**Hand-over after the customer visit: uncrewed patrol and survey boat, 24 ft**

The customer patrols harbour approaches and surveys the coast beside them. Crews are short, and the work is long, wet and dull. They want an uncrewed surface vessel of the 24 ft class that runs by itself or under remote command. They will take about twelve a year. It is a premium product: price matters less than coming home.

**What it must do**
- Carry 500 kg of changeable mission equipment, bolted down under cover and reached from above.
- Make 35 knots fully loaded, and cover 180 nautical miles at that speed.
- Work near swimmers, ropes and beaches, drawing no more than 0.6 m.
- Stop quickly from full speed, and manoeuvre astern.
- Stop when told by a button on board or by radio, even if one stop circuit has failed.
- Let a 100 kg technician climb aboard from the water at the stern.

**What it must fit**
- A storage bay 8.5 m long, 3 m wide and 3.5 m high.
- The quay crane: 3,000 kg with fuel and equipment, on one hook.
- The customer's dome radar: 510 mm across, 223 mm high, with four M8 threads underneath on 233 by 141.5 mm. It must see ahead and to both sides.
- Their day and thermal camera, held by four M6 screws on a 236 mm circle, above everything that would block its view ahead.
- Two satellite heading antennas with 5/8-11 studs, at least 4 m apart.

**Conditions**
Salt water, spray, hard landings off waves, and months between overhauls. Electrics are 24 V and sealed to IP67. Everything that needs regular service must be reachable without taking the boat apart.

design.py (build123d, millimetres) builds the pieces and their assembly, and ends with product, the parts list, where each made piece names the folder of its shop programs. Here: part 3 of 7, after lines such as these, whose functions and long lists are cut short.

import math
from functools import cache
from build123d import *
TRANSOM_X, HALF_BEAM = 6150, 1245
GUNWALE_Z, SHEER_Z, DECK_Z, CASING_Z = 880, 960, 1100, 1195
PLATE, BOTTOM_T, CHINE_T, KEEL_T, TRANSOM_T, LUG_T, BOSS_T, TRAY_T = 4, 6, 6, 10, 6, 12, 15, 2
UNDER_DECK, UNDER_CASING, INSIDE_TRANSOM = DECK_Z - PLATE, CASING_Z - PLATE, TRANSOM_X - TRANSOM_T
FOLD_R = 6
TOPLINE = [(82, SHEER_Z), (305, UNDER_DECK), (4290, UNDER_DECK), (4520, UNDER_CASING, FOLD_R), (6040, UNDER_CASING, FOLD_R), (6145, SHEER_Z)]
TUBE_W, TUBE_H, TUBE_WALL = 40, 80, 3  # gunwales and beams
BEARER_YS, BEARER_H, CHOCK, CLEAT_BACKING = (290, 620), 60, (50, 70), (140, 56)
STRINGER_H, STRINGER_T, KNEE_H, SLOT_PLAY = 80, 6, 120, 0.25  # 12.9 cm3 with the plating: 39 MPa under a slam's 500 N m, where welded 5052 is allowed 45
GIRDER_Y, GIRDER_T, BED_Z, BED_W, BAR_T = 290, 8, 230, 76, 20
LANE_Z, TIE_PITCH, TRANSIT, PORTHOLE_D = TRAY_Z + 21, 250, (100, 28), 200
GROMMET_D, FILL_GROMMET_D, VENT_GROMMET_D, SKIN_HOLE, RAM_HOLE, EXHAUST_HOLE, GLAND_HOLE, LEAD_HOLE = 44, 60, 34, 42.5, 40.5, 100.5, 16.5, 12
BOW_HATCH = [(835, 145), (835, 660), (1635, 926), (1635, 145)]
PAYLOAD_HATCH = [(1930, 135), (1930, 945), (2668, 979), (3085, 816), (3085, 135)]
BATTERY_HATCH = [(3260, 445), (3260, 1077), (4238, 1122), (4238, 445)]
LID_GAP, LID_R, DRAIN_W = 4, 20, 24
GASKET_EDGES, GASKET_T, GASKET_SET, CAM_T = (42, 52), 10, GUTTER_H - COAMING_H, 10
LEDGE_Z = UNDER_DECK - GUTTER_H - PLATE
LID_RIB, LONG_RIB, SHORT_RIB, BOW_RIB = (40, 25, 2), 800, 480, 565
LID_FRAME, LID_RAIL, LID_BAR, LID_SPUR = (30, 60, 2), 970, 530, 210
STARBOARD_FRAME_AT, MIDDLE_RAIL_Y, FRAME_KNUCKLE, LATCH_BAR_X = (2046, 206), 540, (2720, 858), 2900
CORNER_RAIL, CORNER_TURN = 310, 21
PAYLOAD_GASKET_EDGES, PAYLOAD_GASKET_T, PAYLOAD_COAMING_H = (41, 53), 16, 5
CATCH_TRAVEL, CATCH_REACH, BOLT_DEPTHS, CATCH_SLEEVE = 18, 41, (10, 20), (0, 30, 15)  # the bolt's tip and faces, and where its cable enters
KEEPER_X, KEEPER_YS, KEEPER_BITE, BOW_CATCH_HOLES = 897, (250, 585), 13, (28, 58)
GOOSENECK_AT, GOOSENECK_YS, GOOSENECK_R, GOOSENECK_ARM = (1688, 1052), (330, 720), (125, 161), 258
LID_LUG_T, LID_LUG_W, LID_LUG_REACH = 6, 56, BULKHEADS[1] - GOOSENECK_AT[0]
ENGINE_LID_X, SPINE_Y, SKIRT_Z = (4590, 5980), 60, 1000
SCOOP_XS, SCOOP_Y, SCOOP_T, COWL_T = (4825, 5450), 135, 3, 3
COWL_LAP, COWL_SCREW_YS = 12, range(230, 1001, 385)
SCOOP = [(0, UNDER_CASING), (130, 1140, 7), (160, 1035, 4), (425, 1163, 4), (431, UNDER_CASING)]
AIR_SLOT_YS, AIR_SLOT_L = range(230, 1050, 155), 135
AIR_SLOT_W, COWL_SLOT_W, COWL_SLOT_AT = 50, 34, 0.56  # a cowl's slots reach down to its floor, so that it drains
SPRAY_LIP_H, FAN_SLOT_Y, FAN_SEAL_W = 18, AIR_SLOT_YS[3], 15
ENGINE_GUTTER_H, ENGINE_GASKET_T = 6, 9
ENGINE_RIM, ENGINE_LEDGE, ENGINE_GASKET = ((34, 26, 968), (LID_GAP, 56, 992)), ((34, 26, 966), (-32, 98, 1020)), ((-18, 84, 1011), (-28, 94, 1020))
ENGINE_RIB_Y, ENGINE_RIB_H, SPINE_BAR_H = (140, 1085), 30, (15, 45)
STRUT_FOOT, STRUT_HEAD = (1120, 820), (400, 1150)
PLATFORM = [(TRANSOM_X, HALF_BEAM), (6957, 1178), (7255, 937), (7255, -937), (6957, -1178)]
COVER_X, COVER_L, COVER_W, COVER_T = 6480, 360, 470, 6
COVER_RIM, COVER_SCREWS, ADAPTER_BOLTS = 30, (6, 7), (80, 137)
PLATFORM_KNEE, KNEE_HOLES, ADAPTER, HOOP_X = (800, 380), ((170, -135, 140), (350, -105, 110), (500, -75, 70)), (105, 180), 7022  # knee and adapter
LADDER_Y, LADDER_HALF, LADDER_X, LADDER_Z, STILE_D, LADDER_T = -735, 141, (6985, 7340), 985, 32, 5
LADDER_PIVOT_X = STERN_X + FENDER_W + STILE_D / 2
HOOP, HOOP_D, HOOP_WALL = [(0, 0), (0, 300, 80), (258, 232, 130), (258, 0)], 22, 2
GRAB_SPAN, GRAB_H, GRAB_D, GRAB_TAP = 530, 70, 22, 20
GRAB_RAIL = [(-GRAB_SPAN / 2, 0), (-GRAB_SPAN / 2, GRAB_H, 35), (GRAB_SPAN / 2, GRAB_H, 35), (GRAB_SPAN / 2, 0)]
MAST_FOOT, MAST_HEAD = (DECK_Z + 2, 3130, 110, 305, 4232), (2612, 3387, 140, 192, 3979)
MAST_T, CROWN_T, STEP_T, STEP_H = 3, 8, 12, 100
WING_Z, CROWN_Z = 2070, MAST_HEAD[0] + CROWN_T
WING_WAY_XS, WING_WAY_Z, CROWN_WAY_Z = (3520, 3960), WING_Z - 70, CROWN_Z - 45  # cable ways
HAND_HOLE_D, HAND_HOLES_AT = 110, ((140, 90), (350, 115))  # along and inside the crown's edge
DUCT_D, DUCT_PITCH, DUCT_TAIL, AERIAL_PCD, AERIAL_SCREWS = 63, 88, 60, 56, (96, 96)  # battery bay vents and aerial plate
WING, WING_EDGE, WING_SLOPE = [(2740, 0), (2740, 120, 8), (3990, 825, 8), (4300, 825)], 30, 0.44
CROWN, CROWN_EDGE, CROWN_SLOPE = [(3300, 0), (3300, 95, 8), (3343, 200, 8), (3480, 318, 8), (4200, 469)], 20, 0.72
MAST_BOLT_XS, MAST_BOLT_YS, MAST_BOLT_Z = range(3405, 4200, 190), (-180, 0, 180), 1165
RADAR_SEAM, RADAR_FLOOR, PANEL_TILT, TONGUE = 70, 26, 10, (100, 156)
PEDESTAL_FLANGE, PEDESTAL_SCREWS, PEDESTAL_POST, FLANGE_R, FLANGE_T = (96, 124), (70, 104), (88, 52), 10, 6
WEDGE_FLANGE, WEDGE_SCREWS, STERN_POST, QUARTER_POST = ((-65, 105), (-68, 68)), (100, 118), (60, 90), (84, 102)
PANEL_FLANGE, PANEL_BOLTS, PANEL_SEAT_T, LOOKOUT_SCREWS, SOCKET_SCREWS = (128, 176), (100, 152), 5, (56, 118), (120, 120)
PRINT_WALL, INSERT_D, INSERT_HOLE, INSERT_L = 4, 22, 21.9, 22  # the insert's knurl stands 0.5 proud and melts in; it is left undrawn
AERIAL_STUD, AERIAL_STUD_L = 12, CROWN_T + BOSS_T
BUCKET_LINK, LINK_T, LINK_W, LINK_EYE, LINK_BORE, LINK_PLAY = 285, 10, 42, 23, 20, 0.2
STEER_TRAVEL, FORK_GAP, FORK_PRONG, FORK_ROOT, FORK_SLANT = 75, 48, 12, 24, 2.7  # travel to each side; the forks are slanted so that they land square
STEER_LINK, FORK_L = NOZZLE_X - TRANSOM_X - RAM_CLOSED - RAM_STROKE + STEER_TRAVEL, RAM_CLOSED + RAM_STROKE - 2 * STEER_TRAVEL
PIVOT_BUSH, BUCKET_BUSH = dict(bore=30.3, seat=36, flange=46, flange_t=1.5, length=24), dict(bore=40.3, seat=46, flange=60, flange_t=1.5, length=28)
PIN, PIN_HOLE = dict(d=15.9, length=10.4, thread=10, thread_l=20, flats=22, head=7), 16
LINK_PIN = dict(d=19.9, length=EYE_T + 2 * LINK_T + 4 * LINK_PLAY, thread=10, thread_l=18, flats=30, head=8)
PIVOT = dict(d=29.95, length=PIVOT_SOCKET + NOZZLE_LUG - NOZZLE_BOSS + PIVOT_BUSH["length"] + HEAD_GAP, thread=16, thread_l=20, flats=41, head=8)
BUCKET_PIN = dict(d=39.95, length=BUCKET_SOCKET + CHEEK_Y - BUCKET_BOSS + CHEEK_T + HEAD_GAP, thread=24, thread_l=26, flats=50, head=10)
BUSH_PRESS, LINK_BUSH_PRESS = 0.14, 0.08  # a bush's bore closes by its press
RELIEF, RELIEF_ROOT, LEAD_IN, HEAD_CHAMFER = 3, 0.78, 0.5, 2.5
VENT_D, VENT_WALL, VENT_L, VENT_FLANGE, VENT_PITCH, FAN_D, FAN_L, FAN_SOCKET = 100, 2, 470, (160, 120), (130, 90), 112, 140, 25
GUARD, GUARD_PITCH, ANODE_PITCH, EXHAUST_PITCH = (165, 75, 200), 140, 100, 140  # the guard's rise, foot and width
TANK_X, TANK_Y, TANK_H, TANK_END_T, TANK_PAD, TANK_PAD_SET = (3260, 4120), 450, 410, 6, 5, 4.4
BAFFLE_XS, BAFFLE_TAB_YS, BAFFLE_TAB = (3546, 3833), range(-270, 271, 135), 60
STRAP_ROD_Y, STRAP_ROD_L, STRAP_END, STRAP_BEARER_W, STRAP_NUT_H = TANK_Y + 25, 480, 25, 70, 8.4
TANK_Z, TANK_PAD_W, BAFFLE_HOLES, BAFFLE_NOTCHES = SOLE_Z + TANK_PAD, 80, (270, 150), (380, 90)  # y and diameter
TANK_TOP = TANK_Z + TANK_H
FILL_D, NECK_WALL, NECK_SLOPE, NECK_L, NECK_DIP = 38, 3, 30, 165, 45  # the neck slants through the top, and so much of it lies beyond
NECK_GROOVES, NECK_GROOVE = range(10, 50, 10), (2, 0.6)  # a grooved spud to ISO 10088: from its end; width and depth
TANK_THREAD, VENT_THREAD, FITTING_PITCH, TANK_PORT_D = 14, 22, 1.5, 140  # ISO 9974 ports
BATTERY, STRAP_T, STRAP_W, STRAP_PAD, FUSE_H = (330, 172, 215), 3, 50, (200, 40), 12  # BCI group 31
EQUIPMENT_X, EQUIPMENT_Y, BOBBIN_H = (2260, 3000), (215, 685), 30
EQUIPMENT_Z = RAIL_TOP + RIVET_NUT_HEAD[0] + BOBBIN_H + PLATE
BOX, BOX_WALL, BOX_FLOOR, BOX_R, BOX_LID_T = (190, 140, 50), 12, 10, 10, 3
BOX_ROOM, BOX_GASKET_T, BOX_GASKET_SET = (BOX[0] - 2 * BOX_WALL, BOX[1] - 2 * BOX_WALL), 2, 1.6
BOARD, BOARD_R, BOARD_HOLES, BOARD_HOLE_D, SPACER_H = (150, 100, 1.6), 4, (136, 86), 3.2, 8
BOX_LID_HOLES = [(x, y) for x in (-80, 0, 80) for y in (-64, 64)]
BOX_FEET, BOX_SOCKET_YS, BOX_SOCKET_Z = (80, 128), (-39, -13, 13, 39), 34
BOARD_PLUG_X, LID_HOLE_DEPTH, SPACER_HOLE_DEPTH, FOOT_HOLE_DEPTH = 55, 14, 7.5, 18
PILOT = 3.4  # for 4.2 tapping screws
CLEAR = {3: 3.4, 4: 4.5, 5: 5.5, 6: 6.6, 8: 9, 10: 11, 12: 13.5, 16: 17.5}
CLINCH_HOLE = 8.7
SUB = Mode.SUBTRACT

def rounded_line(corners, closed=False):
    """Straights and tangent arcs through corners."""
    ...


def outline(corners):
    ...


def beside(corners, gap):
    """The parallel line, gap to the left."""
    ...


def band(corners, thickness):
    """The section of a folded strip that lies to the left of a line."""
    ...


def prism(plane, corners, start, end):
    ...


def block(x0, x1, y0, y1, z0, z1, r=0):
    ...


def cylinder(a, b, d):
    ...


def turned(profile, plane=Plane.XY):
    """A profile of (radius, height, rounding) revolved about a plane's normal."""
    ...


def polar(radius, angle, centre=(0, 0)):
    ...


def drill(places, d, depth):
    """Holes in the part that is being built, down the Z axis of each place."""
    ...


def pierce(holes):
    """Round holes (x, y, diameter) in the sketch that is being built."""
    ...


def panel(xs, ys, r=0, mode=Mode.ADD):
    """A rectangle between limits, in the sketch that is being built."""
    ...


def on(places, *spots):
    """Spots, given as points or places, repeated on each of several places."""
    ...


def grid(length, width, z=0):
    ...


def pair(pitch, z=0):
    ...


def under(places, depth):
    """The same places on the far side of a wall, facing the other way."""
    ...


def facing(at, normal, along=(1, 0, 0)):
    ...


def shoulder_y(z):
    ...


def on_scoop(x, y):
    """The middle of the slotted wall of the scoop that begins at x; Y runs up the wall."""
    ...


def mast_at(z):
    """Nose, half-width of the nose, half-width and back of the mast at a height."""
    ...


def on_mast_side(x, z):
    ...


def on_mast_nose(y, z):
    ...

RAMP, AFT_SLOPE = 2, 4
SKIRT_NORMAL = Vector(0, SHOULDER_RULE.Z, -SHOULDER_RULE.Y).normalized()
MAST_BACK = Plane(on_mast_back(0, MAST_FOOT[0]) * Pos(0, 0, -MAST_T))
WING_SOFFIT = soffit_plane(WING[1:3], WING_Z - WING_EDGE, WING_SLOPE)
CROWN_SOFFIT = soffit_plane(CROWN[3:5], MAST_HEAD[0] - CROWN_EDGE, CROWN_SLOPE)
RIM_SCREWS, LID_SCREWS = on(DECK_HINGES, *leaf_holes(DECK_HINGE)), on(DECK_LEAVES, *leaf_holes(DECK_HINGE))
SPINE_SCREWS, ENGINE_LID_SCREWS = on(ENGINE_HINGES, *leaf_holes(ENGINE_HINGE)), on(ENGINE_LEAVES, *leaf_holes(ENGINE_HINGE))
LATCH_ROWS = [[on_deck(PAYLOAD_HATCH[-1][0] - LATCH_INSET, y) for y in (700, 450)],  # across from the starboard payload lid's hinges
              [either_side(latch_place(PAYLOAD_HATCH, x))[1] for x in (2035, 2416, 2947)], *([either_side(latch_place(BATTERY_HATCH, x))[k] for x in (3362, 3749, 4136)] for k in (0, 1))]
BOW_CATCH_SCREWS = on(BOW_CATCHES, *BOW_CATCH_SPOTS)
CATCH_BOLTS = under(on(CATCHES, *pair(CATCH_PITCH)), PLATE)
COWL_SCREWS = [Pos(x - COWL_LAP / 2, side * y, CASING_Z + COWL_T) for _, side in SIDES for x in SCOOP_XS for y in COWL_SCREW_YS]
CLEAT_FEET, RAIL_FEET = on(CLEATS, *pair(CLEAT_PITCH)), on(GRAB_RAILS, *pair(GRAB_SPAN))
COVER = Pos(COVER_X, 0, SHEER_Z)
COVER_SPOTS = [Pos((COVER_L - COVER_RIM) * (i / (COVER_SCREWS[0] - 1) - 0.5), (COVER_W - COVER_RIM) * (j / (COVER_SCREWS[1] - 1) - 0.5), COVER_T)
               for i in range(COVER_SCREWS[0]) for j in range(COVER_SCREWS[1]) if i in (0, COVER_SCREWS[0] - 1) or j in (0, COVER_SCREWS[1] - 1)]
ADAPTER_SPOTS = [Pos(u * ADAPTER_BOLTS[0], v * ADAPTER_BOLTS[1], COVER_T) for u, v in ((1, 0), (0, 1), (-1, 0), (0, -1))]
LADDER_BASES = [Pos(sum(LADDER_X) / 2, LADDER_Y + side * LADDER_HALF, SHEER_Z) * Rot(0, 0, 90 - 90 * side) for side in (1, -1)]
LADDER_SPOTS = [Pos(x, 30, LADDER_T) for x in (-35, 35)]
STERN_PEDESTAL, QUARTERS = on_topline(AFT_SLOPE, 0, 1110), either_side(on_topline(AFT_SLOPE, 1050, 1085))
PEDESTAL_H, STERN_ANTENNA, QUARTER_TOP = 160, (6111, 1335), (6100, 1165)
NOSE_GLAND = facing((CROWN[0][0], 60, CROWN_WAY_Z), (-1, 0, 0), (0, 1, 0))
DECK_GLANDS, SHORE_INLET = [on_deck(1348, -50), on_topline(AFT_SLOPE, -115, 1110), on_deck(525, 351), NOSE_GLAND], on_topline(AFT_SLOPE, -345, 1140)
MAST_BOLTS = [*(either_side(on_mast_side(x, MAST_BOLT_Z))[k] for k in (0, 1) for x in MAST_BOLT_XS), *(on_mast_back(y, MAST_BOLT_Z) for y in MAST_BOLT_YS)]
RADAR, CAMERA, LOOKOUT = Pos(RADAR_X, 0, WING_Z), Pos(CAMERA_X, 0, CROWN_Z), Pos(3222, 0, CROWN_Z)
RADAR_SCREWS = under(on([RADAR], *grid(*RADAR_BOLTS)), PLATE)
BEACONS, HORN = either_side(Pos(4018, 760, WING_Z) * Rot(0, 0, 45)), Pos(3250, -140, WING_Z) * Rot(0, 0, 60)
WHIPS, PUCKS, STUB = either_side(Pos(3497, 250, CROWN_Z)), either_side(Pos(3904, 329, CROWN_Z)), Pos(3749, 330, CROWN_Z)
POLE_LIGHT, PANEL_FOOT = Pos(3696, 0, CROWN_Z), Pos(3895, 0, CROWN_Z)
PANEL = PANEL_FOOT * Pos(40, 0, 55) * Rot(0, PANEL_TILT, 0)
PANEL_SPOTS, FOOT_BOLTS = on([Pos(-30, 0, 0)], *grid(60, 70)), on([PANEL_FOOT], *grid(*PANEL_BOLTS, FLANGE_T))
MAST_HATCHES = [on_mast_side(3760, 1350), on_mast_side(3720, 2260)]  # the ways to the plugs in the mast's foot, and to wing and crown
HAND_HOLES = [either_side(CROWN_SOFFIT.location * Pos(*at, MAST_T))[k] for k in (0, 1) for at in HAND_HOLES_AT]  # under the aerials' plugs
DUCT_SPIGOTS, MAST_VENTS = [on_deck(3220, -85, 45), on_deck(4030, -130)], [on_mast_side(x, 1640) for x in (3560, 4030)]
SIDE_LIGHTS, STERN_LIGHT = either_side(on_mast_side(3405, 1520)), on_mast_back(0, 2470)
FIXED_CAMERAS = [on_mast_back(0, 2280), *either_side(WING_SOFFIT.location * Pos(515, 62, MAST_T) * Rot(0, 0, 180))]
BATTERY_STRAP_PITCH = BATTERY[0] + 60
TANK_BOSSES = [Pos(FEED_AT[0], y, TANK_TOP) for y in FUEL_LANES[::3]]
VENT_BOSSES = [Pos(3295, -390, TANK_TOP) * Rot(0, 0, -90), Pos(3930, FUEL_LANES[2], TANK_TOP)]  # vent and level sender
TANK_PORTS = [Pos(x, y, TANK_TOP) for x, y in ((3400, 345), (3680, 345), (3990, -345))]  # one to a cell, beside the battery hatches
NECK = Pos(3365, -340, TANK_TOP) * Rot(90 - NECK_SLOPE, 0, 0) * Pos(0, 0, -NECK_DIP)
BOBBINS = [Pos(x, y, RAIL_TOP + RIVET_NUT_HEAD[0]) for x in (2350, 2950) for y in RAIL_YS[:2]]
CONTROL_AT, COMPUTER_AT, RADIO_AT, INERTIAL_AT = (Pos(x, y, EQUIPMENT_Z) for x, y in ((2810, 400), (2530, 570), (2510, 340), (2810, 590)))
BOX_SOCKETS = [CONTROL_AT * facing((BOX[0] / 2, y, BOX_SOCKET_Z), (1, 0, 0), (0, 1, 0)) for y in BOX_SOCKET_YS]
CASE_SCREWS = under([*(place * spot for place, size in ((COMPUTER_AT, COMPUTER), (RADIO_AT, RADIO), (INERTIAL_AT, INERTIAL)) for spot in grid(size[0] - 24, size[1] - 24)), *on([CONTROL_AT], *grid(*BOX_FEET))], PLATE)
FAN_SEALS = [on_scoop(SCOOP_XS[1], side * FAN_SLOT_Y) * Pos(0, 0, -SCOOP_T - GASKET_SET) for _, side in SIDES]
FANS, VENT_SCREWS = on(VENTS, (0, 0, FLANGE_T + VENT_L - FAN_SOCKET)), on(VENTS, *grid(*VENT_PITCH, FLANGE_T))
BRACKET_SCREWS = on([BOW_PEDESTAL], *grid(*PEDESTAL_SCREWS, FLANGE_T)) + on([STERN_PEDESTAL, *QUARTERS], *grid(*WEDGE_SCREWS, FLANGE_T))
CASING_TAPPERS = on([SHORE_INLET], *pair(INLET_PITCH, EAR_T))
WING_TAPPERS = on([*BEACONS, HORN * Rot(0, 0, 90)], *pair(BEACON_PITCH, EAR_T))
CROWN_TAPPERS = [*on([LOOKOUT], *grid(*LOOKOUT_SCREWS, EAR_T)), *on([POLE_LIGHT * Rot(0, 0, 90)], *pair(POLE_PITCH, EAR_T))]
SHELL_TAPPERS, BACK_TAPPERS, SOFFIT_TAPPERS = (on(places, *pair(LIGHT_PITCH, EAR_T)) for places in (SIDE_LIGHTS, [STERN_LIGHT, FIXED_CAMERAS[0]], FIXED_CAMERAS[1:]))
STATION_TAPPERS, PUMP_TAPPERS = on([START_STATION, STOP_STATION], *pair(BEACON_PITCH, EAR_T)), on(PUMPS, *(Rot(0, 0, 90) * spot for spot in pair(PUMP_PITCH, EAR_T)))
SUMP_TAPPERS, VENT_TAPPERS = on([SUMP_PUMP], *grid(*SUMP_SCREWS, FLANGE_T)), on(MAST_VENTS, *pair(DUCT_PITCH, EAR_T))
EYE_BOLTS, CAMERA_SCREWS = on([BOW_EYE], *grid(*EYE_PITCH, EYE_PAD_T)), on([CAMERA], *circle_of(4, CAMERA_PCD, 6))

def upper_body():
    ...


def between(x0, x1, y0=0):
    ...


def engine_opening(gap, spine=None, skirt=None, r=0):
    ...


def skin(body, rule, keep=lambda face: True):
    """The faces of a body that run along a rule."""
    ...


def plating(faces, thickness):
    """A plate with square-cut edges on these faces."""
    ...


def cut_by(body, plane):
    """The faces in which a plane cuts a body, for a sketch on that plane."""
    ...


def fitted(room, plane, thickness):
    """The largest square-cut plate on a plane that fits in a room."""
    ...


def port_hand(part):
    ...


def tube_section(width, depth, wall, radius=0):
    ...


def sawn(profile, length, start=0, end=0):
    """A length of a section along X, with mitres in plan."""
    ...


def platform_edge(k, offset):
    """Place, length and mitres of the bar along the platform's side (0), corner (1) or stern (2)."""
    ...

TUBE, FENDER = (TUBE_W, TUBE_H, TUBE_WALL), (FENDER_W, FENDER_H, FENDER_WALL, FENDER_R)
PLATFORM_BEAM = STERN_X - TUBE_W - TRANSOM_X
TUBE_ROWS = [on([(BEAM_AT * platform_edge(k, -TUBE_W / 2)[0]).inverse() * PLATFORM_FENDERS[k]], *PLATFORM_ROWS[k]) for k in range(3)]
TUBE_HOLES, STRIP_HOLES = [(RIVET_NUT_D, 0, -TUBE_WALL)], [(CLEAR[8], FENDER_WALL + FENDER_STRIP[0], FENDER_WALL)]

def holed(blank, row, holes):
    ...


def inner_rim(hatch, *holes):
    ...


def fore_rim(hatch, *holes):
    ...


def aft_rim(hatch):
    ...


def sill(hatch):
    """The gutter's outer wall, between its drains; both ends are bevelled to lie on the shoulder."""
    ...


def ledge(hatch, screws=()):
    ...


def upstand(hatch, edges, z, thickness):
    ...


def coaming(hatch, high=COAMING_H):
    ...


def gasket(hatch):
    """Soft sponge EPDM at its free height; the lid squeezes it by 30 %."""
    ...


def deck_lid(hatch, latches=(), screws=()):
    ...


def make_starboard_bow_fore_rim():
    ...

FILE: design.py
def make_port_bow_fore_rim():
    return port_hand(make_starboard_bow_fore_rim())


def make_starboard_bow_aft_rim():
    return aft_rim(BOW_HATCH)


def make_port_bow_aft_rim():
    return port_hand(make_starboard_bow_aft_rim())


def make_bow_sill():
    return sill(BOW_HATCH)


def make_port_bow_sill():
    return port_hand(make_bow_sill())


def make_bow_ledge():
    return ledge(BOW_HATCH, BOW_CATCH_SCREWS[:4])


def make_bow_coaming():
    return coaming(BOW_HATCH)


def make_bow_gasket():
    return gasket(BOW_HATCH)


def make_bow_lid():
    return deck_lid(BOW_HATCH)


def make_payload_rim():
    return inner_rim(PAYLOAD_HATCH, RIM_SCREWS[4:8])


def make_starboard_payload_fore_rim():
    return fore_rim(PAYLOAD_HATCH, RIM_SCREWS[:4])


def make_port_payload_fore_rim():
    return port_hand(fore_rim(PAYLOAD_HATCH))


def make_starboard_payload_aft_rim():
    return aft_rim(PAYLOAD_HATCH)


def make_port_payload_aft_rim():
    return port_hand(make_starboard_payload_aft_rim())


def make_payload_sill():
    return sill(PAYLOAD_HATCH)


def make_port_payload_sill():
    return port_hand(make_payload_sill())


def make_payload_ledge():
    return ledge(PAYLOAD_HATCH)


def make_payload_coaming():
    return coaming(PAYLOAD_HATCH, PAYLOAD_COAMING_H)


def make_payload_gasket():
    """Soft sponge EPDM (35 kPa) at its free height, midway between coaming and lid; they squeeze it by 37 %, and by 27 % where the lid bows most."""
    return upstand(PAYLOAD_HATCH, PAYLOAD_GASKET_EDGES, (LEDGE_Z + PLATE + PAYLOAD_COAMING_H + UNDER_DECK - PAYLOAD_GASKET_T) / 2, PAYLOAD_GASKET_T)


def make_starboard_payload_lid():
    return deck_lid(PAYLOAD_HATCH, LATCH_ROWS[0], LID_SCREWS[:4])


def make_port_payload_lid():
    return port_hand(deck_lid(PAYLOAD_HATCH, LATCH_ROWS[1], LID_SCREWS[4:8]))


def make_battery_rim():
    return inner_rim(BATTERY_HATCH, RIM_SCREWS[8:12])


def make_starboard_battery_fore_rim():
    return fore_rim(BATTERY_HATCH)


def make_port_battery_fore_rim():
    return port_hand(make_starboard_battery_fore_rim())


def make_starboard_battery_aft_rim():
    return aft_rim(BATTERY_HATCH)


def make_port_battery_aft_rim():
    return port_hand(make_starboard_battery_aft_rim())


def make_battery_sill():
    return sill(BATTERY_HATCH)


def make_port_battery_sill():
    return port_hand(make_battery_sill())


def make_battery_ledge():
    return ledge(BATTERY_HATCH)


def make_battery_coaming():
    return coaming(BATTERY_HATCH)


def make_battery_gasket():
    return gasket(BATTERY_HATCH)


def make_battery_lid():
    return deck_lid(BATTERY_HATCH, LATCH_ROWS[2], LID_SCREWS[8:12])


def make_long_lid_rib():
    return sawn(tube_section(*LID_RIB), LONG_RIB)


def make_short_lid_rib():
    return sawn(tube_section(*LID_RIB), SHORT_RIB)


def make_bow_lid_rib():
    return sawn(tube_section(*LID_RIB), BOW_RIB)


# Length, and the mitres at start and end, of the payload lids' frame tubes
FRAME_HALF = LID_FRAME[0] / 2
LATCH_BAR_YS = (STARBOARD_FRAME_AT[1] + LID_FRAME[0],
                FRAME_KNUCKLE[1] - (LATCH_BAR_X - FRAME_KNUCKLE[0]) * math.tan(math.radians(CORNER_TURN)) - FRAME_HALF / math.cos(math.radians(CORNER_TURN)))
FRAME_CUTS = dict(lid_rail=(LID_RAIL,), lid_end_bar=(LID_BAR,), lid_spur=(LID_SPUR,),
                  lid_middle_rail=(LATCH_BAR_X - FRAME_HALF - STARBOARD_FRAME_AT[0],), lid_outer_rail=(FRAME_KNUCKLE[0] - STARBOARD_FRAME_AT[0],),
                  lid_corner_rail=(CORNER_RAIL, -CORNER_TURN), lid_latch_bar=(LATCH_BAR_YS[1] - LATCH_BAR_YS[0], 0, CORNER_TURN))


def make_lid_rail():
    return sawn(tube_section(*LID_FRAME), *FRAME_CUTS["lid_rail"])


def make_lid_end_bar():
    return sawn(tube_section(*LID_FRAME), *FRAME_CUTS["lid_end_bar"])


def make_lid_spur():
    return sawn(tube_section(*LID_FRAME), *FRAME_CUTS["lid_spur"])


def make_lid_middle_rail():
    return sawn(tube_section(*LID_FRAME), *FRAME_CUTS["lid_middle_rail"])


def make_lid_outer_rail():
    return sawn(tube_section(*LID_FRAME), *FRAME_CUTS["lid_outer_rail"])


def make_lid_corner_rail():
    return sawn(tube_section(*LID_FRAME), *FRAME_CUTS["lid_corner_rail"])


def make_lid_latch_bar():
    return sawn(tube_section(*LID_FRAME), *FRAME_CUTS["lid_latch_bar"])


def make_gooseneck():
    """The concealed hinge arm of a bow lid, which swings round the gutter"""
    top = UNDER_DECK - GOOSENECK_AT[1]
    with BuildPart() as arm:
        with BuildSketch():
            Circle(GOOSENECK_R[1])
            Circle(GOOSENECK_R[0], mode=SUB)
            add(outline([(0, 0), (-60, top), (-300, top), polar(300, GOOSENECK_ARM)]), mode=Mode.INTERSECT)
            with Locations(polar(sum(GOOSENECK_R) / 4, GOOSENECK_ARM)):
                SlotCenterToCenter(sum(GOOSENECK_R) / 2, 38, rotation=GOOSENECK_ARM)
            Circle(PIN_HOLE / 2, mode=SUB)
        extrude(amount=LINK_T)
    return arm.part

def make_lid_lug():
    """Carries the pin of a gooseneck or a gas strut"""
    with BuildPart() as lug:
        with BuildSketch():
            add(outline([(LID_LUG_REACH, LID_LUG_W / 2), (-18, 16, 14), (-18, -16, 14), (LID_LUG_REACH, -LID_LUG_W / 2)]))
            Circle(CLEAR[10] / 2, mode=SUB)
        extrude(amount=-LID_LUG_T)
    return lug.part


def make_latch_keeper():
    """The hook under a bow lid; its 30 degree ramp pushes the catch's bolt aside as the lid shuts"""
    seat, throat = LEDGE_Z - BOLT_DEPTHS[1] - UNDER_DECK, KEEPER_BITE + 2
    with BuildPart() as hook:
        with BuildSketch(Plane.XZ):
            add(outline([(4, 0), (50, 0), (36, seat - 35, 6), (18, seat - 35, 3), (0, seat - 4), (0, seat), (throat, seat), (throat, -14, 6)]))
        extrude(amount=CHINE_T / 2, both=True)
    return hook.part


# ---------------------------------------------------------------- engine casing and its lids

def make_casing():
    half = (upper_body() & between(TOPLINE[RAMP][0], TRANSOM_X)) - engine_opening(LID_GAP, r=LID_R + 2 * LID_GAP)
    with BuildPart() as casing:
        add(plating(skin(half.fuse(half.mirror(Plane.XZ)).clean(), (0, 1, 0), lambda f: f.normal_at().Z > 0.1 and f.center().Z > SKIRT_Z), PLATE))
        drill(CLEAT_FEET + RAIL_FEET, CLEAR[8], PLATE + 1)
        drill(SPINE_SCREWS, CLINCH_HOLE, 10)
        drill(CASING_TAPPERS + BRACKET_SCREWS[4:], PILOT, 12)
        drill([DECK_GLANDS[1], *QUARTERS], GLAND_HOLE, PLATE + 1)
        drill([SHORE_INLET], 37, PLATE + 1)
    return casing.part


def lid_fold(depth=0, radius=FOLD_R):
    """The body under an engine lid's top and skirt, at a depth below their inside."""
    line = beside([(0, UNDER_CASING), (shoulder_y(UNDER_CASING), UNDER_CASING), (shoulder_y(900), 900)], -depth)
    return prism(Plane.YZ, [line[0], (*line[1][:2], radius), line[2], (0, line[2][1])], ENGINE_LID_X[0] - 100, ENGINE_LID_X[1] + 100)


def folded_frame(depth, radius, thickness, outer, *windows):
    """A plate with the lid's fold that lies outside lid_fold, inside one body and outside the others."""
    fold = lid_fold(depth, radius)
    faces = [piece for face in skin(fold, (1, 0, 0), lambda f: f.normal_at().Z > 0.1) for piece in face.intersect(outer - list(windows)).faces()]
    return plating(faces, thickness)


def make_engine_rim():
    with BuildPart() as rim:
        add(folded_frame(ENGINE_GUTTER_H, 9, ENGINE_GUTTER_H, *(engine_opening(*edge) for edge in ENGINE_RIM)))
    return rim.part


def make_engine_ledge():
    with BuildPart() as plate:
        add(folded_frame(ENGINE_GUTTER_H + PLATE, FOLD_R, PLATE, *(engine_opening(*edge) for edge in ENGINE_LEDGE)))
    return plate.part


def make_engine_gasket():
    with BuildPart() as seal:
        add(folded_frame(ENGINE_GUTTER_H, 12, ENGINE_GASKET_T, *(engine_opening(*edge) for edge in ENGINE_GASKET)))
    return seal.part


def scoop_body(x):
    (a, b), (c, d) = ((Vector(*SCOOP[k][:2]), Vector(*SCOOP[j][:2])) for k, j in ((0, 1), (-1, -2)))
    line = [tuple(a + (a - b) * 0.2)[:2], *SCOOP[1:-1], tuple(c + (c - d) * 0.5)[:2]]
    return prism(Plane.XZ, [(x + u, *rest) for u, *rest in line], -1500, -SCOOP_Y)


def air_slots(place, width):
    """Cuts the row of engine air slots in the part that is being built, along the X axis of a place on the centreline."""
    add([place * block(y - AIR_SLOT_L / 2, y + AIR_SLOT_L / 2, -width / 2, width / 2, -6, 6, 8) for y in AIR_SLOT_YS], mode=SUB)


def make_starboard_engine_lid():
    with BuildPart() as lid:
        add(folded_frame(0, FOLD_R, PLATE, engine_opening(-LID_GAP, r=LID_R), *(scoop_body(x) for x in SCOOP_XS)))
        drill(ENGINE_LID_SCREWS[:6], CLEAR[6], 10)
        drill(CATCH_BOLTS[:4], CLEAR[10], PLATE + 1)
        drill(COWL_SCREWS[:6], PILOT, COWL_T + PLATE)
    return lid.part


def make_port_engine_lid():
    return port_hand(make_starboard_engine_lid())


def make_starboard_scoop():
    hollow = lid_fold() & scoop_body(SCOOP_XS[0])
    with BuildPart() as pan:
        add(plating(skin(hollow, (0, 1, 0), lambda f: f.normal_at().Z < 0), SCOOP_T))
        air_slots(on_scoop(SCOOP_XS[0], 0), AIR_SLOT_W)
    return pan.part


def make_port_scoop():
    return port_hand(make_starboard_scoop())


def make_scoop_cheek():
    with BuildPart() as cheek:
        with BuildSketch(Plane.XZ.offset(-SCOOP_Y)):
            with Locations((SCOOP_XS[0], 0)):
                add(outline([(-20, UNDER_CASING), (SCOOP[2][0] - 8, SCOOP[2][1] - 14, 10), (SCOOP[4][0] + 8, SCOOP[3][1] - 6), (SCOOP[4][0] + 8, UNDER_CASING)]))
        extrude(amount=SCOOP_T)
    return cheek.part


def cowl_line():
    """The inside of a cowl: along the lid's top, then down onto the scoop's steep wall."""
    (x0, z0, _), (x1, z1, _) = SCOOP[1:3]
    wall = lambda z: SCOOP_XS[0] + x0 + (x1 - x0) * (z - z0) / (z1 - z0)
    return [(SCOOP_XS[0] - COWL_LAP, CASING_Z), (wall(CASING_Z), CASING_Z, 3), (wall(z0 - 20), z0 - 20)]


def make_starboard_cowl():
    inside_skirt = prism(Plane.YZ, [(SCOOP_Y + 1, 1000), (shoulder_y(1000), 1000), (shoulder_y(1250), 1250), (SCOOP_Y + 1, 1250)], 4000, 6000)
    (x0, z0, _), (x1, z1) = cowl_line()[1:]
    with BuildPart() as cowl:
        add(plating(skin(prism(Plane.XZ, cowl_line(), -1500, 0) & inside_skirt, (0, 1, 0), lambda f: f.normal_at().Z > 0), COWL_T))
        air_slots(facing((x0 + COWL_SLOT_AT * (x1 - x0), 0, z0 + COWL_SLOT_AT * (z1 - z0)), (z0 - z1, 0, x1 - x0), (0, 1, 0)), COWL_SLOT_W)
        drill(COWL_SCREWS[:3], CLEAR[4], COWL_T)
    return cowl.part


def make_port_cowl():
    return port_hand(make_starboard_cowl())


def cowl_room():
    _, corner, lip = cowl_line()
    return prism(Plane.XZ, [(SCOOP_XS[0] + 4, CASING_Z), corner, lip, (SCOOP_XS[0] + 4, lip[1])], -1500, 0) & scoop_body(SCOOP_XS[0])


def make_cowl_end():
    return fitted(cowl_room(), Plane((0, shoulder_y(CASING_Z), CASING_Z), x_dir=(1, 0, 0), z_dir=-SKIRT_NORMAL), COWL_T)


def make_spray_lip():
    """A weir below the scoop's slots, as high as the cowl's: spray strikes it and runs out again"""
    with BuildPart() as lip:
        with BuildSketch(Plane(on_scoop(SCOOP_XS[0], 0))):
            panel((SCOOP_Y + 1, shoulder_y(CASING_Z) + 6), (-AIR_SLOT_W / 2 - 2, -AIR_SLOT_W / 2 - 2 - SCOOP_T))
        extrude(amount=SPRAY_LIP_H)
    return lip.part


def make_cowl_divider():
    lip = make_spray_lip().bounding_box()
    return fitted(cowl_room() - block(lip.min.X - 0.5, lip.max.X + 0.5, 0, 1500, 0, lip.max.Z + 0.5), Plane.XZ.offset(-FAN_SLOT_Y - COWL_T / 2), COWL_T)


def slot_frame(thickness):
    with BuildPart() as ring:
        with BuildSketch():
            RectangleRounded(AIR_SLOT_L + 2 * FAN_SEAL_W, AIR_SLOT_W + 2 * FAN_SEAL_W, 8 + FAN_SEAL_W)
            RectangleRounded(AIR_SLOT_L, AIR_SLOT_W, 8, mode=SUB)
        extrude(amount=thickness)
    return ring.part


def make_fan_seal():
    """Sponge at its free height; the lid squeezes it by 30 %"""
    return slot_frame(GASKET_T)


def make_fan_hood():
    """Leads a fan's air from its round mouth, at Z = 0, to the scoop's slot"""
    throat, bore = Plane((FANS[0] * Pos(0, 0, FAN_L)).inverse() * FAN_SEALS[0]).offset(-PRINT_WALL), VENT_D - 2 * VENT_WALL
    flange = throat.location * slot_frame(PRINT_WALL)
    with BuildPart() as hood:
        add(turned([(bore / 2, 0), (FAN_D / 2 + 0.15, 0), (FAN_D / 2 + 0.15, -FAN_SOCKET), (FAN_D / 2 + PRINT_WALL, -FAN_SOCKET), (FAN_D / 2 + PRINT_WALL, PRINT_WALL), (bore / 2, PRINT_WALL)]))
        for wall, mode in ((PRINT_WALL + 1, Mode.ADD), (1, SUB)):
            with BuildSketch(Plane.XY.offset(PRINT_WALL)):
                RectangleRounded(bore + 2 * wall, bore + 2 * wall, bore / 2 + wall - 2, rotation=90)
            with BuildSketch(throat):
                RectangleRounded(AIR_SLOT_L + 2 * wall, AIR_SLOT_W + 2 * wall, 8 + wall)
            loft(ruled=True, mode=mode)
        add(flange)
    return hood.part


def make_engine_lid_rib():
    (y, z), (inner, outer), low = STRUT_HEAD, ENGINE_RIB_Y, UNDER_CASING - ENGINE_RIB_H
    with BuildPart() as rib:
        with BuildSketch(Plane.YZ):
            add(outline([(inner, UNDER_CASING), (outer, UNDER_CASING), (outer, low, 10), (y, z - 28, 300), (inner, low, 10)]))
            pierce([(y, z, CLEAR[10])])
        extrude(amount=PLATE)
    return rib.part


def make_spine_bar():
    top, (toe, depth) = UNDER_CASING - ENGINE_GUTTER_H - PLATE, SPINE_BAR_H
    fore, aft = ENGINE_LID_X[0] - 30, ENGINE_LID_X[1] + 30
    with BuildPart() as bar:
        with BuildSketch(Plane.XZ.offset(-SPINE_Y)):
            Polygon((aft, top), (fore, top), (fore, top - toe), (fore + 70, top - depth), (aft - 70, top - depth), (aft, top - toe), align=None)
        extrude(amount=GIRDER_T)
    return bar.part


# ---------------------------------------------------------------- platform

def make_platform():
    with BuildPart() as plate:
        with BuildSketch(Plane.XY.offset(SHEER_Z)):
            add(outline([*PLATFORM, (TRANSOM_X, -HALF_BEAM)]))
            with Locations((COVER_X, 0)):
                RectangleRounded(COVER_L - 2 * COVER_RIM, COVER_W - 2 * COVER_RIM, 20, mode=SUB)
        extrude(amount=-PLATE)
        drill(on([COVER], *COVER_SPOTS), CLEAR[6], 12)
        drill(on(LADDER_BASES, *LADDER_SPOTS), CLEAR[8], 10)
    return plate.part


def platform_tube(k):
    return holed(sawn(tube_section(*TUBE), *platform_edge(k, -TUBE_W / 2)[1:]), TUBE_ROWS[k], TUBE_HOLES)


def make_quarter_tube():
    return platform_tube(0)


def make_corner_tube():
    return platform_tube(1)


def make_stern_tube():
    return platform_tube(2)


def make_platform_beam():
    return sawn(tube_section(*TUBE), PLATFORM_BEAM)


def make_platform_knee():
    reach, depth = PLATFORM_KNEE
    with BuildPart() as knee:
        with BuildSketch(Plane.XZ):
            Polygon((0, 0), (0, -depth), (30, -depth), (reach, -25), (reach, 0), align=None)
            pierce(KNEE_HOLES)
        extrude(amount=CHINE_T / 2, both=True)
    return knee.part


def make_cover_ring():
    with BuildPart() as ring:
        with BuildSketch(Plane.XY.offset(-PLATE)):
            RectangleRounded(COVER_L, COVER_W, 10)
            RectangleRounded(COVER_L - 2 * COVER_RIM, COVER_W - 2 * COVER_RIM, 20, mode=SUB)
        extrude(amount=-KEEL_T)
        drill(COVER_SPOTS, 6, 25)
    return ring.part


def make_square_cover():
    with BuildPart() as cover:
        with BuildSketch():
            RectangleRounded(COVER_L, COVER_W, 10)
        extrude(amount=COVER_T)
        drill(COVER_SPOTS, CLEAR[6], COVER_T)
        drill(ADAPTER_SPOTS, CLEAR[8], COVER_T)
    return cover.part


def make_sonar_adapter():
    a, b = ADAPTER
    with BuildPart() as plate:  # the flange under the cover's four inner bolts
        with BuildSketch() as diamond:
            Polygon((a, 0), (0, b), (-a, 0), (0, -b))
            fillet(diamond.vertices(), 20)
            Circle(30, mode=SUB)
        extrude(amount=-LUG_T)
        drill(ADAPTER_SPOTS, 8, 20)
    return plate.part


def make_ladder_base():
    half = (LADDER_X[1] - LADDER_X[0]) / 2
    with BuildPart() as base:
        with BuildSketch(Plane.YZ):
            add(outline(band([(0, 45), (0, 0, 10), (54, 0)], LADDER_T)))
        extrude(amount=half, both=True)
        drill([facing((side * (LADDER_PIVOT_X - sum(LADDER_X) / 2), 0, LADDER_Z - SHEER_Z), (0, -1, 0)) for side in (-1, 1)], CLEAR[10], LADDER_T)
        drill(LADDER_SPOTS, CLEAR[8], LADDER_T)
    return base.part


def bent_round(line, d, wall=0):
    path = Plane.XZ * rounded_line(line)
    with BuildPart() as bar:
        with BuildSketch(Plane(path @ 0, z_dir=path % 0)):
            Circle(d / 2)
            if wall:
                Circle(d / 2 - wall, mode=SUB)
        sweep(path=path)
    return bar.part


def make_ladder_hoop():
    return bent_round(HOOP, HOOP_D, HOOP_WALL)


def make_grab_rail():
    with BuildPart() as rail:
        add(bent_round(GRAB_RAIL, GRAB_D))
        drill(under(pair(GRAB_SPAN), 0), 8, GRAB_TAP)
    return rail.part


# ---------------------------------------------------------------- mast

def ahead_of_back(body):
    return body.split(MAST_BACK, keep=Keep.BOTTOM)


@cache
def column():
    """The starboard half of the mast's tapered column."""
    (z0, x0, n0, y0, _), (z1, x1, n1, y1, _) = MAST_FOOT, MAST_HEAD
    body = prism(Plane.XZ, [(x0, z0), (4400, z0), (4400, z1), (x1, z1)], -500, 0) & prism(Plane.YZ, [(0, z0), (y0, z0), (y1, z1), (0, z1)], 3000, 4400)
    return body.split(Plane((x0, n0, z0), z_dir=Vector(1, 1, 0).cross(Vector(x1 - x0, n1 - n0, z1 - z0))))


@cache
def mast_shell():
    body = ahead_of_back(column())
    body = body.fillet(8, [e for e in body.edges() if e.length > 1400 and e.center().Y > 1 and e.center().X < 3600])
    with BuildPart() as shell:
        add(plating([f for f in body.faces() if abs(f.normal_at().Z) < 0.5 and f.normal_at().X < 0.1 and f.normal_at().Y > -0.1], -MAST_T))
        drill(MAST_BOLTS[:5], CLEAR[8], 5)
        drill(SHELL_TAPPERS[:2], PILOT, 10)
        drill(SIDE_LIGHTS[:1], LEAD_HOLE, 5)
        drill([on_mast_side(x, WING_WAY_Z) for x in WING_WAY_XS], 70, 5)  # cable ways into the wing
        drill([on_mast_nose(NOSE_GLAND.position.Y, CROWN_WAY_Z), *(on_mast_side(place.position.X, CROWN_WAY_Z) for place in (WHIPS[0], STUB, PUCKS[0]))], 40, 5)  # and into the crown
    return shell.part


def make_starboard_mast_shell():
    plain = mast_shell()
    with BuildPart() as shell:
        add(plain)
        drill(MAST_HATCHES, PORTHOLE_D, 5)
        drill(MAST_VENTS, DUCT_D + 1, 5)
        drill(VENT_TAPPERS, PILOT, 10)
    return shell.part


def make_port_mast_shell():
    return port_hand(mast_shell())


def outrigger(line, top, soffit, inset=0, drop=0):
    """The starboard half of the wing or crown, from its top down to its soffit."""
    line = beside(line, -inset)
    return ahead_of_back(prism(Plane.XY, [*line, (line[-1][0], 0)], top - 700, top).split(soffit.offset(drop), keep=Keep.BOTTOM))


def make_mast_back():
    ahead = MAST_BACK.offset(-0.01)
    with BuildPart() as plate:
        with BuildSketch(MAST_BACK):
            for body in (column(), outrigger(WING, WING_Z - 0.5, WING_SOFFIT, drop=MAST_T), outrigger(CROWN, CROWN_Z - 0.5, CROWN_SOFFIT, drop=MAST_T)):
                add(cut_by(body, ahead))
            mirror(about=Plane.YZ)
        extrude(amount=MAST_T)
        drill(MAST_BOLTS[10:], CLEAR[8], 5)
        drill(BACK_TAPPERS, PILOT, 10)
        drill([STERN_LIGHT, FIXED_CAMERAS[0]], LEAD_HOLE, 5)
    return plate.part


def fascia(line, top, soffit):
    half = outrigger(line, top, soffit, MAST_T, MAST_T)
    with BuildPart() as strip:
        add(plating(skin(half.fuse(half.mirror(Plane.XZ)).clean(), (0, 0, 1)), MAST_T))
    return strip.part


def top_outline(line, z):
    with BuildSketch() as top:
        add(outline([*line, (line[-1][0], 0)]))
        Rectangle(2 * mast_at(z)[3], 3000, mode=Mode.INTERSECT)
    return top.sketch


def make_wing_top():
    with BuildPart() as plate:
        with BuildSketch(Plane.XY.offset(WING_Z)):
            add(top_outline(WING, WING_Z))
            add(cut_by(column(), Plane.XY.offset(WING_Z - PLATE)), mode=SUB)
            mirror(about=Plane.XZ)
        extrude(amount=-PLATE)
        drill(under(RADAR_SCREWS, PLATE), CLEAR[8], PLATE)
        drill(WING_TAPPERS, PILOT, 10)
        drill([RADAR, HORN, *BEACONS], 24, PLATE)
    return plate.part


def make_wing_fascia():
    return fascia(WING, WING_Z - PLATE, WING_SOFFIT)


def make_wing_soffit():
    with BuildPart() as plate:
        add(fitted(outrigger(WING, WING_Z - PLATE, WING_SOFFIT, MAST_T, 20) - column(), WING_SOFFIT, MAST_T))
        spots = [WING_SOFFIT.intersect(Axis(screw.position, (0, 0, 1))) for screw in RADAR_SCREWS if screw.position.Y > 0]
        drill([facing(spot, -WING_SOFFIT.z_dir) for spot in spots], 36, 5)  # spanner holes under the radar's bolts
        drill(SOFFIT_TAPPERS[:2], PILOT, 10)
        drill(FIXED_CAMERAS[1:2], LEAD_HOLE, 5)
    return plate.part


def make_crown_plate():
    with BuildPart() as plate:
        with BuildSketch(Plane.XY.offset(CROWN_Z)):
            add(top_outline(CROWN, CROWN_Z))
            mirror(about=Plane.XZ)
            with Locations((LOOKOUT.position.X + TONGUE[0] / 2, 0)):
                SlotCenterToCenter(*TONGUE)
        extrude(amount=-CROWN_T)
        drill(CAMERA_SCREWS + FOOT_BOLTS, 6, 20)
        drill([*WHIPS, STUB], CLEAR[AERIAL_STUD], CROWN_T)
        drill(CROWN_TAPPERS, PILOT, 12)
        drill([CAMERA, POLE_LIGHT, PANEL_FOOT, *PUCKS, LOOKOUT], 20, CROWN_T)
    return plate.part


def make_crown_fascia():
    with BuildPart() as strip:
        add(fascia(CROWN, MAST_HEAD[0], CROWN_SOFFIT))
        drill([NOSE_GLAND], GLAND_HOLE, MAST_T + 1)
    return strip.part


def make_crown_soffit():
    with BuildPart() as plate:
        add(fitted(outrigger(CROWN, MAST_HEAD[0], CROWN_SOFFIT, MAST_T, 20) - column(), CROWN_SOFFIT, MAST_T))
        drill(HAND_HOLES[:2], HAND_HOLE_D, 5)
    return plate.part


def make_mast_side_step():
    with BuildPart() as bar:  # welded to the deck inside the mast
        add(fitted(block(MAST_BOLT_XS[0] - 45, MAST_BOLT_XS[-1] + 25, 0, 400, DECK_Z, DECK_Z + STEP_H), Plane(under(MAST_BOLTS, MAST_T)[0]), STEP_T))
        drill(MAST_BOLTS[:5], 8, 20)
    return bar.part


def make_mast_back_step():
    with BuildPart() as bar:
        add(fitted(block(4000, 4400, -240, 240, DECK_Z, DECK_Z + STEP_H), Plane(under(MAST_BOLTS, MAST_T)[-1]), STEP_T))
        drill(MAST_BOLTS[10:], 8, 20)
    return bar.part


# ---------------------------------------------------------------- printed brackets

def frustum(*levels):
    """A tapered post through chamfered rectangles (z, x of the centre, length, width, chamfer)."""
    ring = lambda z, x, a, b, c: Wire.make_polygon([(x + u, v, z) for u, v in ((a - c, b), (c - a, b), (-a, b - c), (-a, c - b), (c - a, -b), (a - c, -b), (a, c - b), (a, b - c))])
    return Solid.make_loft([ring(z, x, length / 2, width / 2, chamfer) for z, x, length, width, chamfer in levels], ruled=True)


def make_bow_pedestal():
    with BuildPart() as post:
        with BuildSketch():
            RectangleRounded(*PEDESTAL_FLANGE, FLANGE_R)
        extrude(amount=FLANGE_T)
        for heights, wall, mode in (((FLANGE_T, PEDESTAL_H), 0, Mode.ADD), ((0, PEDESTAL_H - INSERT_L), PRINT_WALL, SUB)):
            for z, side in zip(heights, PEDESTAL_POST):
                with BuildSketch(Plane.XY.offset(z)) as section:
                    Rectangle(side - 2 * wall, side - 2 * wall)
                    chamfer(section.vertices(), side // 5 - wall / 2)
            loft(ruled=True, mode=mode)
        drill([Pos(0, 0, PEDESTAL_H)], INSERT_HOLE, 30)
        drill(grid(*PEDESTAL_SCREWS, FLANGE_T), 5, FLANGE_T)
    return post.part

def slope_bracket(place, top, length, width, hole):
    """A hollow wedge on the casing's aft slope with a level top; Z is square to the slope."""
    local = place.inverse() * Pos(0, place.position.Y, 0)
    x, z = top
    front, back, foot = x - length / 2, x + length / 2, (place * Pos(100, 0, 0)).position
    side = [(foot.X - 20, foot.Z - 20), (front - 30, foot.Z + 120), (front, z), (back, z), (foot.X + 8, foot.Z + 20)]
    inside = [corner[:2] for corner in beside([side[-1], *side, side[0]], -PRINT_WALL)[1:-1]]
    with BuildPart() as wedge:
        add(local * prism(Plane.XZ, side, -width / 2, width / 2))
        split(bisect_by=Plane.XY)
        with BuildSketch():
            panel(*WEDGE_FLANGE, FLANGE_R)
        extrude(amount=FLANGE_T)
        add(local * (prism(Plane.XZ, inside, PRINT_WALL - width / 2, width / 2 - PRINT_WALL) & block(5900, 6300, -100, 100, 800, z - INSERT_L)), mode=SUB)
        drill(grid(*WEDGE_SCREWS, FLANGE_T), 5, FLANGE_T)
        drill([local * Pos(x, 0, z)], hole, 30)
    return wedge.part


def make_stern_pedestal():
    return slope_bracket(STERN_PEDESTAL, STERN_ANTENNA, *STERN_POST, INSERT_HOLE)


def make_quarter_bracket():
    with BuildPart() as wedge:
        add(slope_bracket(QUARTERS[0], QUARTER_TOP, *QUARTER_POST, LEAD_HOLE))
        drill([QUARTERS[0].inverse() * screw for screw in STATION_TAPPERS[:2]], PILOT, 18)
    return wedge.part


def make_panel_foot():
    top = Plane(PANEL_FOOT.inverse() * PANEL)
    with BuildPart() as foot:
        add(frustum((0, 0, 120, 120, 15), (80, 50, 200, 120, 15)))
        split(bisect_by=top, keep=Keep.BOTTOM)
        with BuildSketch():
            RectangleRounded(*PANEL_FLANGE, FLANGE_R)
        extrude(amount=FLANGE_T)
        add(frustum((0, 0, 110, 112, 13), (80, 50, 188, 112, 13)).split(top.offset(-PANEL_SEAT_T), keep=Keep.BOTTOM), mode=SUB)
        drill(grid(*PANEL_BOLTS, FLANGE_T), CLEAR[6], FLANGE_T)
        drill(on([top.location], *PANEL_SPOTS), CLEAR[5], PANEL_SEAT_T + 1)
        drill([Pos(0, 0, 80)], 24, 40)
    return foot.part


# ---------------------------------------------------------------- tank, straps and trays

def folded_strip(line, thickness, width, plane=Plane.XZ):
    with BuildPart() as strip:
        with BuildSketch(plane):
            add(outline(band(line, thickness)))
        extrude(amount=width / 2, both=True)
    return strip.part


def hat(span, rise, foot, width, holes, d):
    """A strap over something that is span wide and rise high."""
    half, r = span / 2, 4
    with BuildPart() as strap:
        add(folded_strip([(-half - foot, 0), (-half, 0, r + STRAP_T), (-half, rise, r), (half, rise, r), (half, 0, r + STRAP_T), (half + foot, 0)], STRAP_T, width))
        drill(holes, d, STRAP_T)
    return strap.part


def make_tank_tub():
    top = TANK_H - PLATE
    return folded_strip([(-TANK_Y, top), (-TANK_Y, 0, 12), (TANK_Y, 0, 12), (TANK_Y, top)], PLATE, TANK_X[1] - TANK_X[0], Plane.YZ)


def tank_wall(thickness, holes=(), tabs=()):
    half = TANK_Y - PLATE
    with BuildPart() as wall:
        with BuildSketch(Plane.YZ):
            add(outline([(-half, TANK_H - PLATE), (-half, PLATE, 9), (half, PLATE, 9), (half, TANK_H - PLATE)]))
            pierce(holes)
            for y in tabs:
                panel((y - BAFFLE_TAB / 2, y + BAFFLE_TAB / 2), (TANK_H - 2 * PLATE, TANK_H))
        extrude(amount=thickness)
    return wall.part


def make_tank_front():
    return tank_wall(TANK_END_T)


def make_tank_back():
    return tank_wall(TANK_END_T)


def make_tank_baffle():
    (hole_y, hole_d), (notch_y, notch_d) = BAFFLE_HOLES, BAFFLE_NOTCHES
    return tank_wall(PLATE, [*((y, TANK_H / 2, hole_d) for y in (-hole_y, 0, hole_y)), *((y, z, notch_d) for y in (-notch_y, notch_y) for z in (0, TANK_H))], BAFFLE_TAB_YS)


def make_tank_top():
    """The baffles' tabs stand in its slots, and are welded over from outside."""
    slope, (x, y, _) = math.radians(NECK_SLOPE), (NECK * Pos(0, 0, NECK_DIP)).position
    shift, half = PLATE / math.tan(slope), FILL_D / 2 + SLOT_PLAY / 2
    with BuildPart() as top:
        with BuildSketch(Plane.XY.offset(TANK_TOP)):
            panel(TANK_X, (PLATE / 2 - TANK_Y, TANK_Y - PLATE / 2))
            with Locations(*((baffle + PLATE / 2, tab) for baffle in BAFFLE_XS for tab in BAFFLE_TAB_YS)):
                Rectangle(PLATE + 2 * SLOT_PLAY, BAFFLE_TAB + 2 * SLOT_PLAY, mode=SUB)
            with Locations((x, y), (x, y + shift)):
                Ellipse(half, half / math.sin(slope), mode=SUB)
            panel((x - half, x + half), (y, y + shift), mode=SUB)
        extrude(amount=-PLATE)
        drill(TANK_BOSSES, TANK_THREAD + 4, PLATE)
        drill(VENT_BOSSES, VENT_THREAD + 4, PLATE)
        drill(TANK_PORTS, TANK_PORT_D, PLATE)
    return top.part


def tapped_boss(d, thread):
    with BuildPart() as boss:
        Cylinder(d / 2, BOSS_T, align=(Align.CENTER, Align.CENTER, Align.MIN))
        Hole(thread / 2)
    return boss.part


def make_tank_boss():
    return tapped_boss(44, TANK_THREAD)


def make_vent_boss():
    return tapped_boss(52, VENT_THREAD)


def make_antenna_boss():
    return tapped_boss(36, AERIAL_STUD)


def make_tank_neck():
    width, depth = NECK_GROOVE
    with BuildPart() as neck:
        with BuildSketch(Plane.XZ):
            panel((FILL_D / 2 - NECK_WALL, FILL_D / 2), (0, NECK_L))
            for z in NECK_GROOVES:
                panel((FILL_D / 2 - depth, FILL_D), (NECK_L - z, NECK_L - z + width), mode=SUB)
        revolve(axis=Axis.Z)
    return neck.part


def make_tank_pad():
    with BuildPart() as pad:
        with BuildSketch():
            RectangleRounded(2 * TANK_Y - 40, TANK_PAD_W, 5)
        extrude(amount=TANK_PAD)
    return pad.part


def make_tank_strap():
    """A flat bar that presses on the tank over a baffle and the side walls: 47 MPa at 2 kN a rod."""
    with BuildPart() as bar:
        with BuildSketch():
            RectangleRounded(2 * (STRAP_ROD_Y + STRAP_END), TANK_PAD_W, 15)
        extrude(amount=LUG_T)
        drill(pair(2 * STRAP_ROD_Y, LUG_T), CLEAR[10], LUG_T)
    return bar.part


def make_strap_bearer():
    """Spans two sole bearers under a strap's end, and takes its tie rod."""
    with BuildPart() as bar:
        with BuildSketch():
            panel((-STRAP_BEARER_W / 2, STRAP_BEARER_W / 2), (BEARER_YS[0] + GIRDER_T / 2 - STRAP_ROD_Y, BEARER_YS[1] - GIRDER_T / 2 - STRAP_ROD_Y))
        extrude(amount=-BOSS_T)
        drill([Location()], 10, BOSS_T)
    return bar.part


def make_strap_pad():
    """Sponge at its free height; the strap squeezes it by 30 %."""
    with BuildPart() as pad:
        with BuildSketch():
            RectangleRounded(*STRAP_PAD, 5)
        extrude(amount=GASKET_T)
    return pad.part


def make_battery_strap():
    return hat(BATTERY[0] + 1, STRAP_T + BATTERY[2] + GASKET_SET, 42, STRAP_W, pair(BATTERY_STRAP_PITCH, STRAP_T), CLEAR[6])


def make_battery_tray():
    half = BATTERY[1] / 2 + 7
    return folded_strip([(-half, 40), (-half, 0, 7), (half, 0, 7), (half, 40)], STRAP_T, BATTERY[0], Plane.YZ)


def make_shaft_guard():
    return hat(2 * GIRDER_Y - BED_W - 4, *GUARD, grid(2 * GIRDER_Y, GUARD_PITCH, STRAP_T), CLEAR[8])


def make_equipment_tray():
    with BuildPart() as tray:
        with BuildSketch(Plane.XY.offset(EQUIPMENT_Z)):
            panel(EQUIPMENT_X, EQUIPMENT_Y, 20)
        extrude(amount=-PLATE)
        drill(on(BOBBINS, (0, 0, BOBBIN_H + PLATE)), CLEAR[8], PLATE)
        drill(CASE_SCREWS, CLEAR[5], PLATE)
    return tray.part


def make_control_box():
    with BuildPart() as box:
        with BuildSketch():
            RectangleRounded(*BOX[:2], BOX_R)
        extrude(amount=BOX[2])
        with BuildSketch(Plane.XY.offset(BOX_FLOOR)):
            RectangleRounded(*BOX_ROOM, BOX_R + 1)
        extrude(amount=BOX[2], mode=SUB)
        drill([Pos(x, y, BOX[2]) for x, y in BOX_LID_HOLES], 5, LID_HOLE_DEPTH)
        drill(grid(*BOARD_HOLES, BOX_FLOOR), 3, SPACER_HOLE_DEPTH)
        drill(under(grid(*BOX_FEET), 0), 5, FOOT_HOLE_DEPTH)
        drill([CONTROL_AT.inverse() * socket for socket in BOX_SOCKETS], 16, BOX_WALL + 1)
    return box.part


def box_cover(thickness, window):
    with BuildPart() as cover:
        with BuildSketch():
            RectangleRounded(*BOX[:2], BOX_R)
            if window:
                RectangleRounded(*BOX_ROOM, BOX_R + 1, mode=SUB)
            with Locations(*BOX_LID_HOLES):
                Circle(CLEAR[5] / 2, mode=SUB)
        extrude(amount=thickness)
    return cover.part


def make_control_box_lid():
    return box_cover(BOX_LID_T, False)


def make_control_box_gasket():
    return box_cover(BOX_GASKET_T, True)


def make_control_board():
    with BuildPart() as board:
        with BuildSketch():
            RectangleRounded(*BOARD[:2], BOARD_R)
            with GridLocations(*BOARD_HOLES, 2, 2):
                Circle(BOARD_HOLE_D / 2, mode=SUB)
        extrude(amount=BOARD[2])
    return board.part


# ---------------------------------------------------------------- steering and reversing gear

def link(length, fork=None):
    with BuildPart() as bar:
        with BuildSketch():
            with Locations((length / 2, 0)):
                SlotCenterToCenter(length, LINK_W)
            if fork:
                add(fork, rotation=FORK_SLANT)
            with Locations((0, 0), (length, 0)):
                Circle(LINK_EYE / 2, mode=SUB)
        extrude(amount=LINK_T)
    return bar.part


def make_steering_link():
    """Its fork straddles the ram's rod and nose, and lands on the transom insert between the ram's bolts."""
    inner, outer = FORK_GAP / 2, FORK_GAP / 2 + FORK_PRONG
    side = [(LINK_W, LINK_W / 3), (-FORK_ROOT, outer, 40), (-FORK_L, outer, 1), (-FORK_L, inner, 1), (-FORK_ROOT, inner, 20)]
    return link(STEER_LINK, outline(side + [(x, -y, *r) for x, y, *r in reversed(side)]))


def make_bucket_link():
    return link(BUCKET_LINK)


def shoulder_screw(d, length, thread, thread_l, flats, head):
    """A hexagon-headed pin; Z = 0 is the shoulder that seats on the tapped part."""
    root, top = RELIEF_ROOT * thread / 2, length + head
    with BuildPart() as pin:
        with BuildSketch(Plane.XZ):
            Polygon((0, -thread_l), (thread / 2 - 1, -thread_l), (thread / 2, 1 - thread_l), (thread / 2, -RELIEF), (root, -RELIEF), (root, 0),  # thread and relief
                    (d / 2 - LEAD_IN, 0), (d / 2, LEAD_IN), (d / 2, length),  # journal
                    (flats / 2 + 4, length), (flats / 2 + 4, top - HEAD_CHAMFER), (flats / 2 - 1, top), (0, top), align=None)
        revolve(axis=Axis.Z)
        with BuildSketch(Plane.XY.offset(-thread_l)):
            RegularPolygon(flats / 2, 6, major_radius=False)
        extrude(amount=thread_l + top, mode=Mode.INTERSECT)
    return pin.part


def make_shoulder_pin():
    return shoulder_screw(**PIN)


def make_pivot_pin():
    return shoulder_screw(**PIVOT)


def make_link_pin():
    return shoulder_screw(**LINK_PIN)


def make_bucket_pin():
    return shoulder_screw(**BUCKET_PIN)


def flanged_bush(bore, seat, flange, flange_t, length):
    inner, outer = bore / 2, (seat + BUSH_PRESS) / 2
    with BuildPart() as bush:
        with BuildSketch(Plane.XZ):
            Polygon((inner, -flange_t), (flange / 2, -flange_t), (flange / 2, 0), (outer, 0), (outer, length - 1), (outer - LEAD_IN, length), (inner, length), align=None)
        revolve(axis=Axis.Z)
    return bush.part


def make_pivot_bush():
    return flanged_bush(**PIVOT_BUSH)


def make_bucket_bush():
    return flanged_bush(**BUCKET_BUSH)


# ---------------------------------------------------------------- bought: engine and gearbox

def along_x(x0, x1, d, y=0, z=0):
    return cylinder((x0, y, z), (x1, y, z), d)


def unit(*solids, less=()):
    """A bought part, drawn to its outside sizes."""
    with BuildPart() as part:
        add(solids)
        if less:
            add(less, mode=SUB)
    return part.part
